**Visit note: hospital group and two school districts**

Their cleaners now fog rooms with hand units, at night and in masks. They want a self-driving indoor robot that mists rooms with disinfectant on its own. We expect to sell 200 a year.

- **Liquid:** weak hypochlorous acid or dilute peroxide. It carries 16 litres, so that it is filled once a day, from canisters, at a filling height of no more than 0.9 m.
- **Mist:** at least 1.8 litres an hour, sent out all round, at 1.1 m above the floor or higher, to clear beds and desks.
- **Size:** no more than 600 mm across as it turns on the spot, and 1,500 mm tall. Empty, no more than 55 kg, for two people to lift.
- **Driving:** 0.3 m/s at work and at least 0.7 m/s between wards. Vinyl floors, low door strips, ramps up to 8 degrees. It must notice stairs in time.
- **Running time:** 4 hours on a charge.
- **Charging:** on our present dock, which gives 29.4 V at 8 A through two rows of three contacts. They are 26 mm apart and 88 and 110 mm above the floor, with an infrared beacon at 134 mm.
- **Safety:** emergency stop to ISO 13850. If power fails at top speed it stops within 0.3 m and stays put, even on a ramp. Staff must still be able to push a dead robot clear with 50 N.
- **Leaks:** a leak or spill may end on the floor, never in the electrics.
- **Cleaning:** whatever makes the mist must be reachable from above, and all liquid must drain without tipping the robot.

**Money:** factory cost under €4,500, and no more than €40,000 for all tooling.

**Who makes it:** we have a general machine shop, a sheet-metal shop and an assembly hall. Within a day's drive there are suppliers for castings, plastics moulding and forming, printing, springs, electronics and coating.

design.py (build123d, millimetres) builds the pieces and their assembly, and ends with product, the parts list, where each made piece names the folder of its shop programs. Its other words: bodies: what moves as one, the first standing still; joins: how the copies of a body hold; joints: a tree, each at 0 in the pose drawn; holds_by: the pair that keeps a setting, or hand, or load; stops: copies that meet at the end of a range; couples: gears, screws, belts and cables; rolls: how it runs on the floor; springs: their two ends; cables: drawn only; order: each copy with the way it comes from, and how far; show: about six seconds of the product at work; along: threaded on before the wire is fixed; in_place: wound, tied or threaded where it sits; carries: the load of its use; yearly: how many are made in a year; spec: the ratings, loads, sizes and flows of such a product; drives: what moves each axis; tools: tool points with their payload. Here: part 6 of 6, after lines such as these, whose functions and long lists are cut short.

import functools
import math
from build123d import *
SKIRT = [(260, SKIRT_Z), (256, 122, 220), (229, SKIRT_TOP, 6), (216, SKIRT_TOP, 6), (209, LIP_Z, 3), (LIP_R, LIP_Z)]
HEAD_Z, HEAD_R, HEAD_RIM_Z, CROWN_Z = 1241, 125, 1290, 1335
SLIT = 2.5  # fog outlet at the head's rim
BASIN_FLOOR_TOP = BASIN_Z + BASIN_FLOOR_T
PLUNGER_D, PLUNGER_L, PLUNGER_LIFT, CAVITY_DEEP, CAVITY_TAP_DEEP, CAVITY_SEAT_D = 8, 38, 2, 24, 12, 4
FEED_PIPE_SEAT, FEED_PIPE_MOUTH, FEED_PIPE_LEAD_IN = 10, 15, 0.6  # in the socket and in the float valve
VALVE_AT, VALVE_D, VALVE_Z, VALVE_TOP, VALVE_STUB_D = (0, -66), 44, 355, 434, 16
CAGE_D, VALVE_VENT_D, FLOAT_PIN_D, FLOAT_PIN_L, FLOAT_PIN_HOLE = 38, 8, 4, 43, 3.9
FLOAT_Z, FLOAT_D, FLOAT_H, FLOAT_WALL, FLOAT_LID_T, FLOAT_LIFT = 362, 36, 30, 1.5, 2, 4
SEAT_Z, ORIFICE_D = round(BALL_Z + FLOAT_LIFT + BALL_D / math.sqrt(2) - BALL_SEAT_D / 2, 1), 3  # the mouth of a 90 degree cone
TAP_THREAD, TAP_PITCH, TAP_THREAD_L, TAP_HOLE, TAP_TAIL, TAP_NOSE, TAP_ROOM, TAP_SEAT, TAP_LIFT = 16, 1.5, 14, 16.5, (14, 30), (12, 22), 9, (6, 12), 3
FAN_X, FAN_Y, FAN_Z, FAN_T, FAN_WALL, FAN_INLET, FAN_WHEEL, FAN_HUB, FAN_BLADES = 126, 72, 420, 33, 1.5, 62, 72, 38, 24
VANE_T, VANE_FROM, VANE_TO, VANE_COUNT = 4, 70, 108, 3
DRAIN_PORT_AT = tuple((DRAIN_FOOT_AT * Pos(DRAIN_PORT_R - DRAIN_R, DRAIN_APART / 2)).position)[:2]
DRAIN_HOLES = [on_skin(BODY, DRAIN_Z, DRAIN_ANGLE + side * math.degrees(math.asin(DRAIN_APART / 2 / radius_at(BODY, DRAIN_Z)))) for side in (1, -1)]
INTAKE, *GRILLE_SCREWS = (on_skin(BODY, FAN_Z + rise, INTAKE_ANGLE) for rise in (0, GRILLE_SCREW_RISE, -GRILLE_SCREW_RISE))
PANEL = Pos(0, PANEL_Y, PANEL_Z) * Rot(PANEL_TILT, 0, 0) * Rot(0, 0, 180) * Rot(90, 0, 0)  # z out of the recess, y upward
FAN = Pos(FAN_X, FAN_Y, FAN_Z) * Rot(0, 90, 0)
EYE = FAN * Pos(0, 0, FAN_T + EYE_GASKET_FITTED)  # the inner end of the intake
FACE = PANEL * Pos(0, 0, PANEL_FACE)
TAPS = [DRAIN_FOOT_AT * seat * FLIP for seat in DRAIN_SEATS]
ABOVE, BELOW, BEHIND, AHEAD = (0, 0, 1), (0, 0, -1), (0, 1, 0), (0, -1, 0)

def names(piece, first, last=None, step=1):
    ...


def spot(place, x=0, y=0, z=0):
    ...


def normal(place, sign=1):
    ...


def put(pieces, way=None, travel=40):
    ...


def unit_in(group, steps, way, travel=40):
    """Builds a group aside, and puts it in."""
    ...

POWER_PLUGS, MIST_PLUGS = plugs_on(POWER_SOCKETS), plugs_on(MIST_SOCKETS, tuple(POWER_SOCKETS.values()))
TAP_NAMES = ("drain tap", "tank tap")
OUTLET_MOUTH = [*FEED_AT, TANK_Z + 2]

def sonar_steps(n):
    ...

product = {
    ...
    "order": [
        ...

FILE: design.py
        *unit_in("atomiser", [
            put("Basin floor-1"), put("Overflow pipe-1", ABOVE, 50), put("Duckbill-1", BELOW, 20), put("Basin wall-1", ABOVE, 60),
            put("Feed pipe-1", AHEAD, 50), put("Feed O-ring-1", AHEAD, 15), put("Feed O-ring-2", BEHIND, 15),
            *[step for n in range(1, 5) for step in unit_in(f"disc {n}", [put(f"Piezo disc-{n}"), put(f"Disc seal-{n}", ABOVE, 10)], ABOVE, 150)],
            put("Disc clamp-1", ABOVE, 150), put(names("Clamp screw", 1, 5), ABOVE, 150),
            put("Switch seal-1", ABOVE, 150), put("Level switch-1", ABOVE, 160), put("Level switch nut-1", BELOW),
            *unit_in("blower", [put("Air duct-1"), put(names("Duct insert", 1, 2), ABOVE, 15), put(names("Duct insert", 3, 4), normal(FAN), 15), put("Duct O-ring-1", normal(FAN, -1), 15),
                                put(["Fan frame-1", "Fan rotor-1"], normal(FAN)), put(names("Fan screw", 1, 2), normal(FAN))], normal(FAN)),
            *unit_in("feed socket", [put("Feed socket-1"), put("Opener pin-1", ABOVE), put("Socket O-ring-1", ABOVE, 15), put(["Solenoid coil-1", "Solenoid plunger-1"], AHEAD)], AHEAD, 20),
            put("Tank plate-1", ABOVE), put(names("Basin screw", 1, 6), ABOVE, 30), put([*names("Duct screw", 1, 2), *names("Feed screw", 1, 2)], ABOVE, 20),
            *[step for n in (1, 2) for step in unit_in(f"fitting {n}", [put(f"Drain fitting-{n}"), put(f"Drain seal-{n}", ABOVE, 15)], BELOW, 20)], put(["Drain pipe-1", "Tank drain pipe-1"], BELOW, 30),
            put("Spill pipe-1", BELOW, 20), put("Tank sensor-1", ABOVE), put("Sensor nut-9", BELOW), put("Board bracket-1", BEHIND), put(names("Bracket screw", 1, 2), BELOW, 20),
            put(names("Board standoff", 13, 16), BEHIND, 20), *unit_in("mist board", [put("Mist board-1"), put(MIST_PLUGS, BEHIND, 20)], BEHIND), put(names("Board screw", 13, 16), BEHIND, 20),
            {"group": "float valve", "steps": [put("Valve body-1"), *unit_in("float", [put("Float cup-1"), put("Float lid-1", ABOVE, 10), put("Valve ball-1", ABOVE, 10)], BELOW, 50),
                                               put("Float pin-1", (1, 0, 0), 50)]},
            {"put": ["@float valve"], "path": [[0, FEED_PIPE_SEAT + 2, 0], [0, 0, 140]]},
            *unit_in("hood", [put("Hood-1"), put("Tank peg-1", ABOVE, 20), put("Hood O-ring-1", BELOW, 20), put(names("Baffle post", 1, 3), BELOW, 20), put("Baffle-1", BELOW, 20),
                              put("Mast O-ring-1", ABOVE, 20)], ABOVE, 100),
            put(names("Hood screw", 1, 3), ABOVE, 30)], ABOVE, 260),
        put(names("Tank plate screw", 1, 4), ABOVE, 25),
        put(names("Drain tap nut", 1, 2), ABOVE),
        *[put([f"Drain tap body-{n}", f"Drain tap poppet-{n}"], normal(tap)) for n, tap in enumerate(TAPS, 1)],
        put("Waist O-ring-1", ABOVE, 60),
        *unit_in("body shell", [
            put("Front shell-1"), *sonar_steps(4), put(names("Seam strip", 1, 2), BEHIND), put("Waist ring-1", BELOW, 300), put("Deck ledge-1", ABOVE), put("Rear shell-1", BEHIND, 220),
            put(names("Deck insert", 1, 4), ABOVE, 20), put(names("Rivet nut", 1, 4), normal(PANEL)), *[put(f"Rivet nut-{n}", normal(place), 20) for n, place in enumerate(GRILLE_SCREWS, 5)],
            put(["Stop button body-1", "Stop button head-1"], BEHIND), put("Stop button nut-1", AHEAD, 50), put("Stop button contacts-1", AHEAD, 50),
            {"put": ["Seam sealant-1", "Lead sealant-1"], "in_place": "poured"}], ABOVE, 340),
        put(names("Waist screw", 1, 6), ABOVE, 20),
        *[put(f"Drain plug-{n}", normal(hole), 15) for n, hole in enumerate(DRAIN_HOLES, 1)],
        *unit_in("grille", [put("Intake grille-1"), put("Air filter-1", normal(EYE, -1), 20), put("Eye gasket-1", normal(EYE, -1), 20)], normal(EYE), 90),
        *[put(f"Grille screw-{n}", normal(place), 20) for n, place in enumerate(GRILLE_SCREWS, 1)],
        *unit_in("control panel", [
            put("Control panel-1"), put("Power switch-1", normal(FACE), 45), put("Switch nut-1", normal(FACE, -1), 45),
            put(["Potentiometer body-1", "Potentiometer shaft-1"], normal(FACE, -1), 25), put("Potentiometer nut-1", normal(FACE), 25),
            put(["Mist knob-1", "Mist knob mark-1"], normal(FACE), 25), put("Speaker-1", normal(FACE, -1), 20), put(names("Speaker screw", 1, 4), normal(FACE), 25),
            put(names("Speaker nut", 1, 4), normal(FACE, -1), 25)], BEHIND, 90),
        put(names("Panel screw", 1, 4), normal(FACE)),
        *unit_in("tank", [put("Tank-1"), put("Filler neck-1", ABOVE, 20), put("Tank handle-1", ABOVE, 20), put("Tank outlet-1", BELOW, 20), put("Outlet seal-1", BELOW, 20),
                          put(["Check valve cage-1", "Check valve poppet-1", "Check valve spring-1"], BELOW, 30), put("Strainer-1", ABOVE, 120), put("Tank cap-1", ABOVE, 30)], ABOVE, 330),
        *unit_in("deck", [put("Deck-1"), *unit_in("lid", [put("Lid bezel-1"), put("Lid-1", ABOVE, 20), put("Lid pin-1", (1, 0, 0), 20), put("Lid pin-2", (-1, 0, 0), 20)], BELOW, 20)], ABOVE),
        put(names("Deck screw", 1, 4), ABOVE, 20),
        put("Mast-1", ABOVE, 320),
        *unit_in("head", [put("Head collar-1"), put("Head cone-1", BELOW, 100), put("Head O-ring-1", BELOW, 20),
                          put(names("Head vane", 1, VANE_COUNT), ABOVE, 50), *unit_in("dome", [put("Head dome-1"), put("Drip ring-1", BELOW)], ABOVE, 50)], ABOVE, 50),
        *unit_in("battery", [put("Battery tray-1"), put("Battery-1", ABOVE), put(names("Battery screw", 1, 4), BELOW, 20)], BELOW, 115),
        put(names("Battery tray screw", 1, 4), BELOW, 20),
    ],
    "show": [
        {"move": {"fill lid": 100}, "seconds": 0.7},
        {"move": {"feed valve": PLUNGER_LIFT, "float valve": FLOAT_LIFT, "fill lid": 0}, "seconds": 0.7},
        {"move": {"mist knob": 200, "lidar": 720, "fan": 1080}, "light": True, "seconds": 0.6},
        {"move": {"roll": 400, "lidar": 2520, "fan": 3600}, "light": True, "seconds": 1.6, "steady": True},
        {"move": {"roll": 500, "lidar": 2970, "fan": 4230}, "light": True, "seconds": 0.4, "steady": True},
        {"move": {"roll": 600, "lidar": 3600, "fan": 5040}, "light": True, "seconds": 0.6},
        {"move": {"roll": 520, "front swivel": 180, "rear swivel": 180, "lidar": 4320, "fan": 6120}, "light": True, "seconds": 0.6},
        {"move": {"roll": 220, "lidar": 5760, "fan": 7920}, "light": True, "seconds": 1.2},
    ],
    "carries": [{"on": ["Tank-1"], "newtons": 160}],

    "spec": {
        "size": [2 * SKIRT[0][0], 2 * SKIRT[0][0], CROWN_Z],
        "grams": 48400,
        "volts": 25.9, "watts": 190, "run_hours": 4,
        "flows": [
            *[{"of": "water", "bar": 0.04, "in": OUTLET_MOUTH, "out": [VALVE_AT[0] + VALVE_D / 2 - 1, VALVE_AT[1], SEAT_Z - VALVE_VENT_D],
               "open": {"feed valve": PLUNGER_LIFT, "float valve": 0}, "shut": {"feed valve": feed, "float valve": lift}, "bore": 1.5} for feed, lift in ((0, 0), (PLUNGER_LIFT, FLOAT_LIFT))],
            *[{"of": "water", "bar": 0.05, "in": mouth, "out": spot(tap, TAP_SEAT[0] / 3, 0, TAP_NOSE[1] - 2), "open": {name: TAP_LIFT}, "shut": {name: 0}, "bore": 0.8}
              for name, tap, mouth in zip(TAP_NAMES, TAPS, ([*DRAIN_PORT_AT, BASIN_FLOOR_TOP - 2], OUTLET_MOUTH))],
            {"of": "air", "bar": 0.001, "in": spot(EYE, FAN_INLET / 3, 0, -1), "out": [HEAD_R - 5, 0, HEAD_RIM_Z + SLIT / 2], "bore": 2},
        ],
    },
}
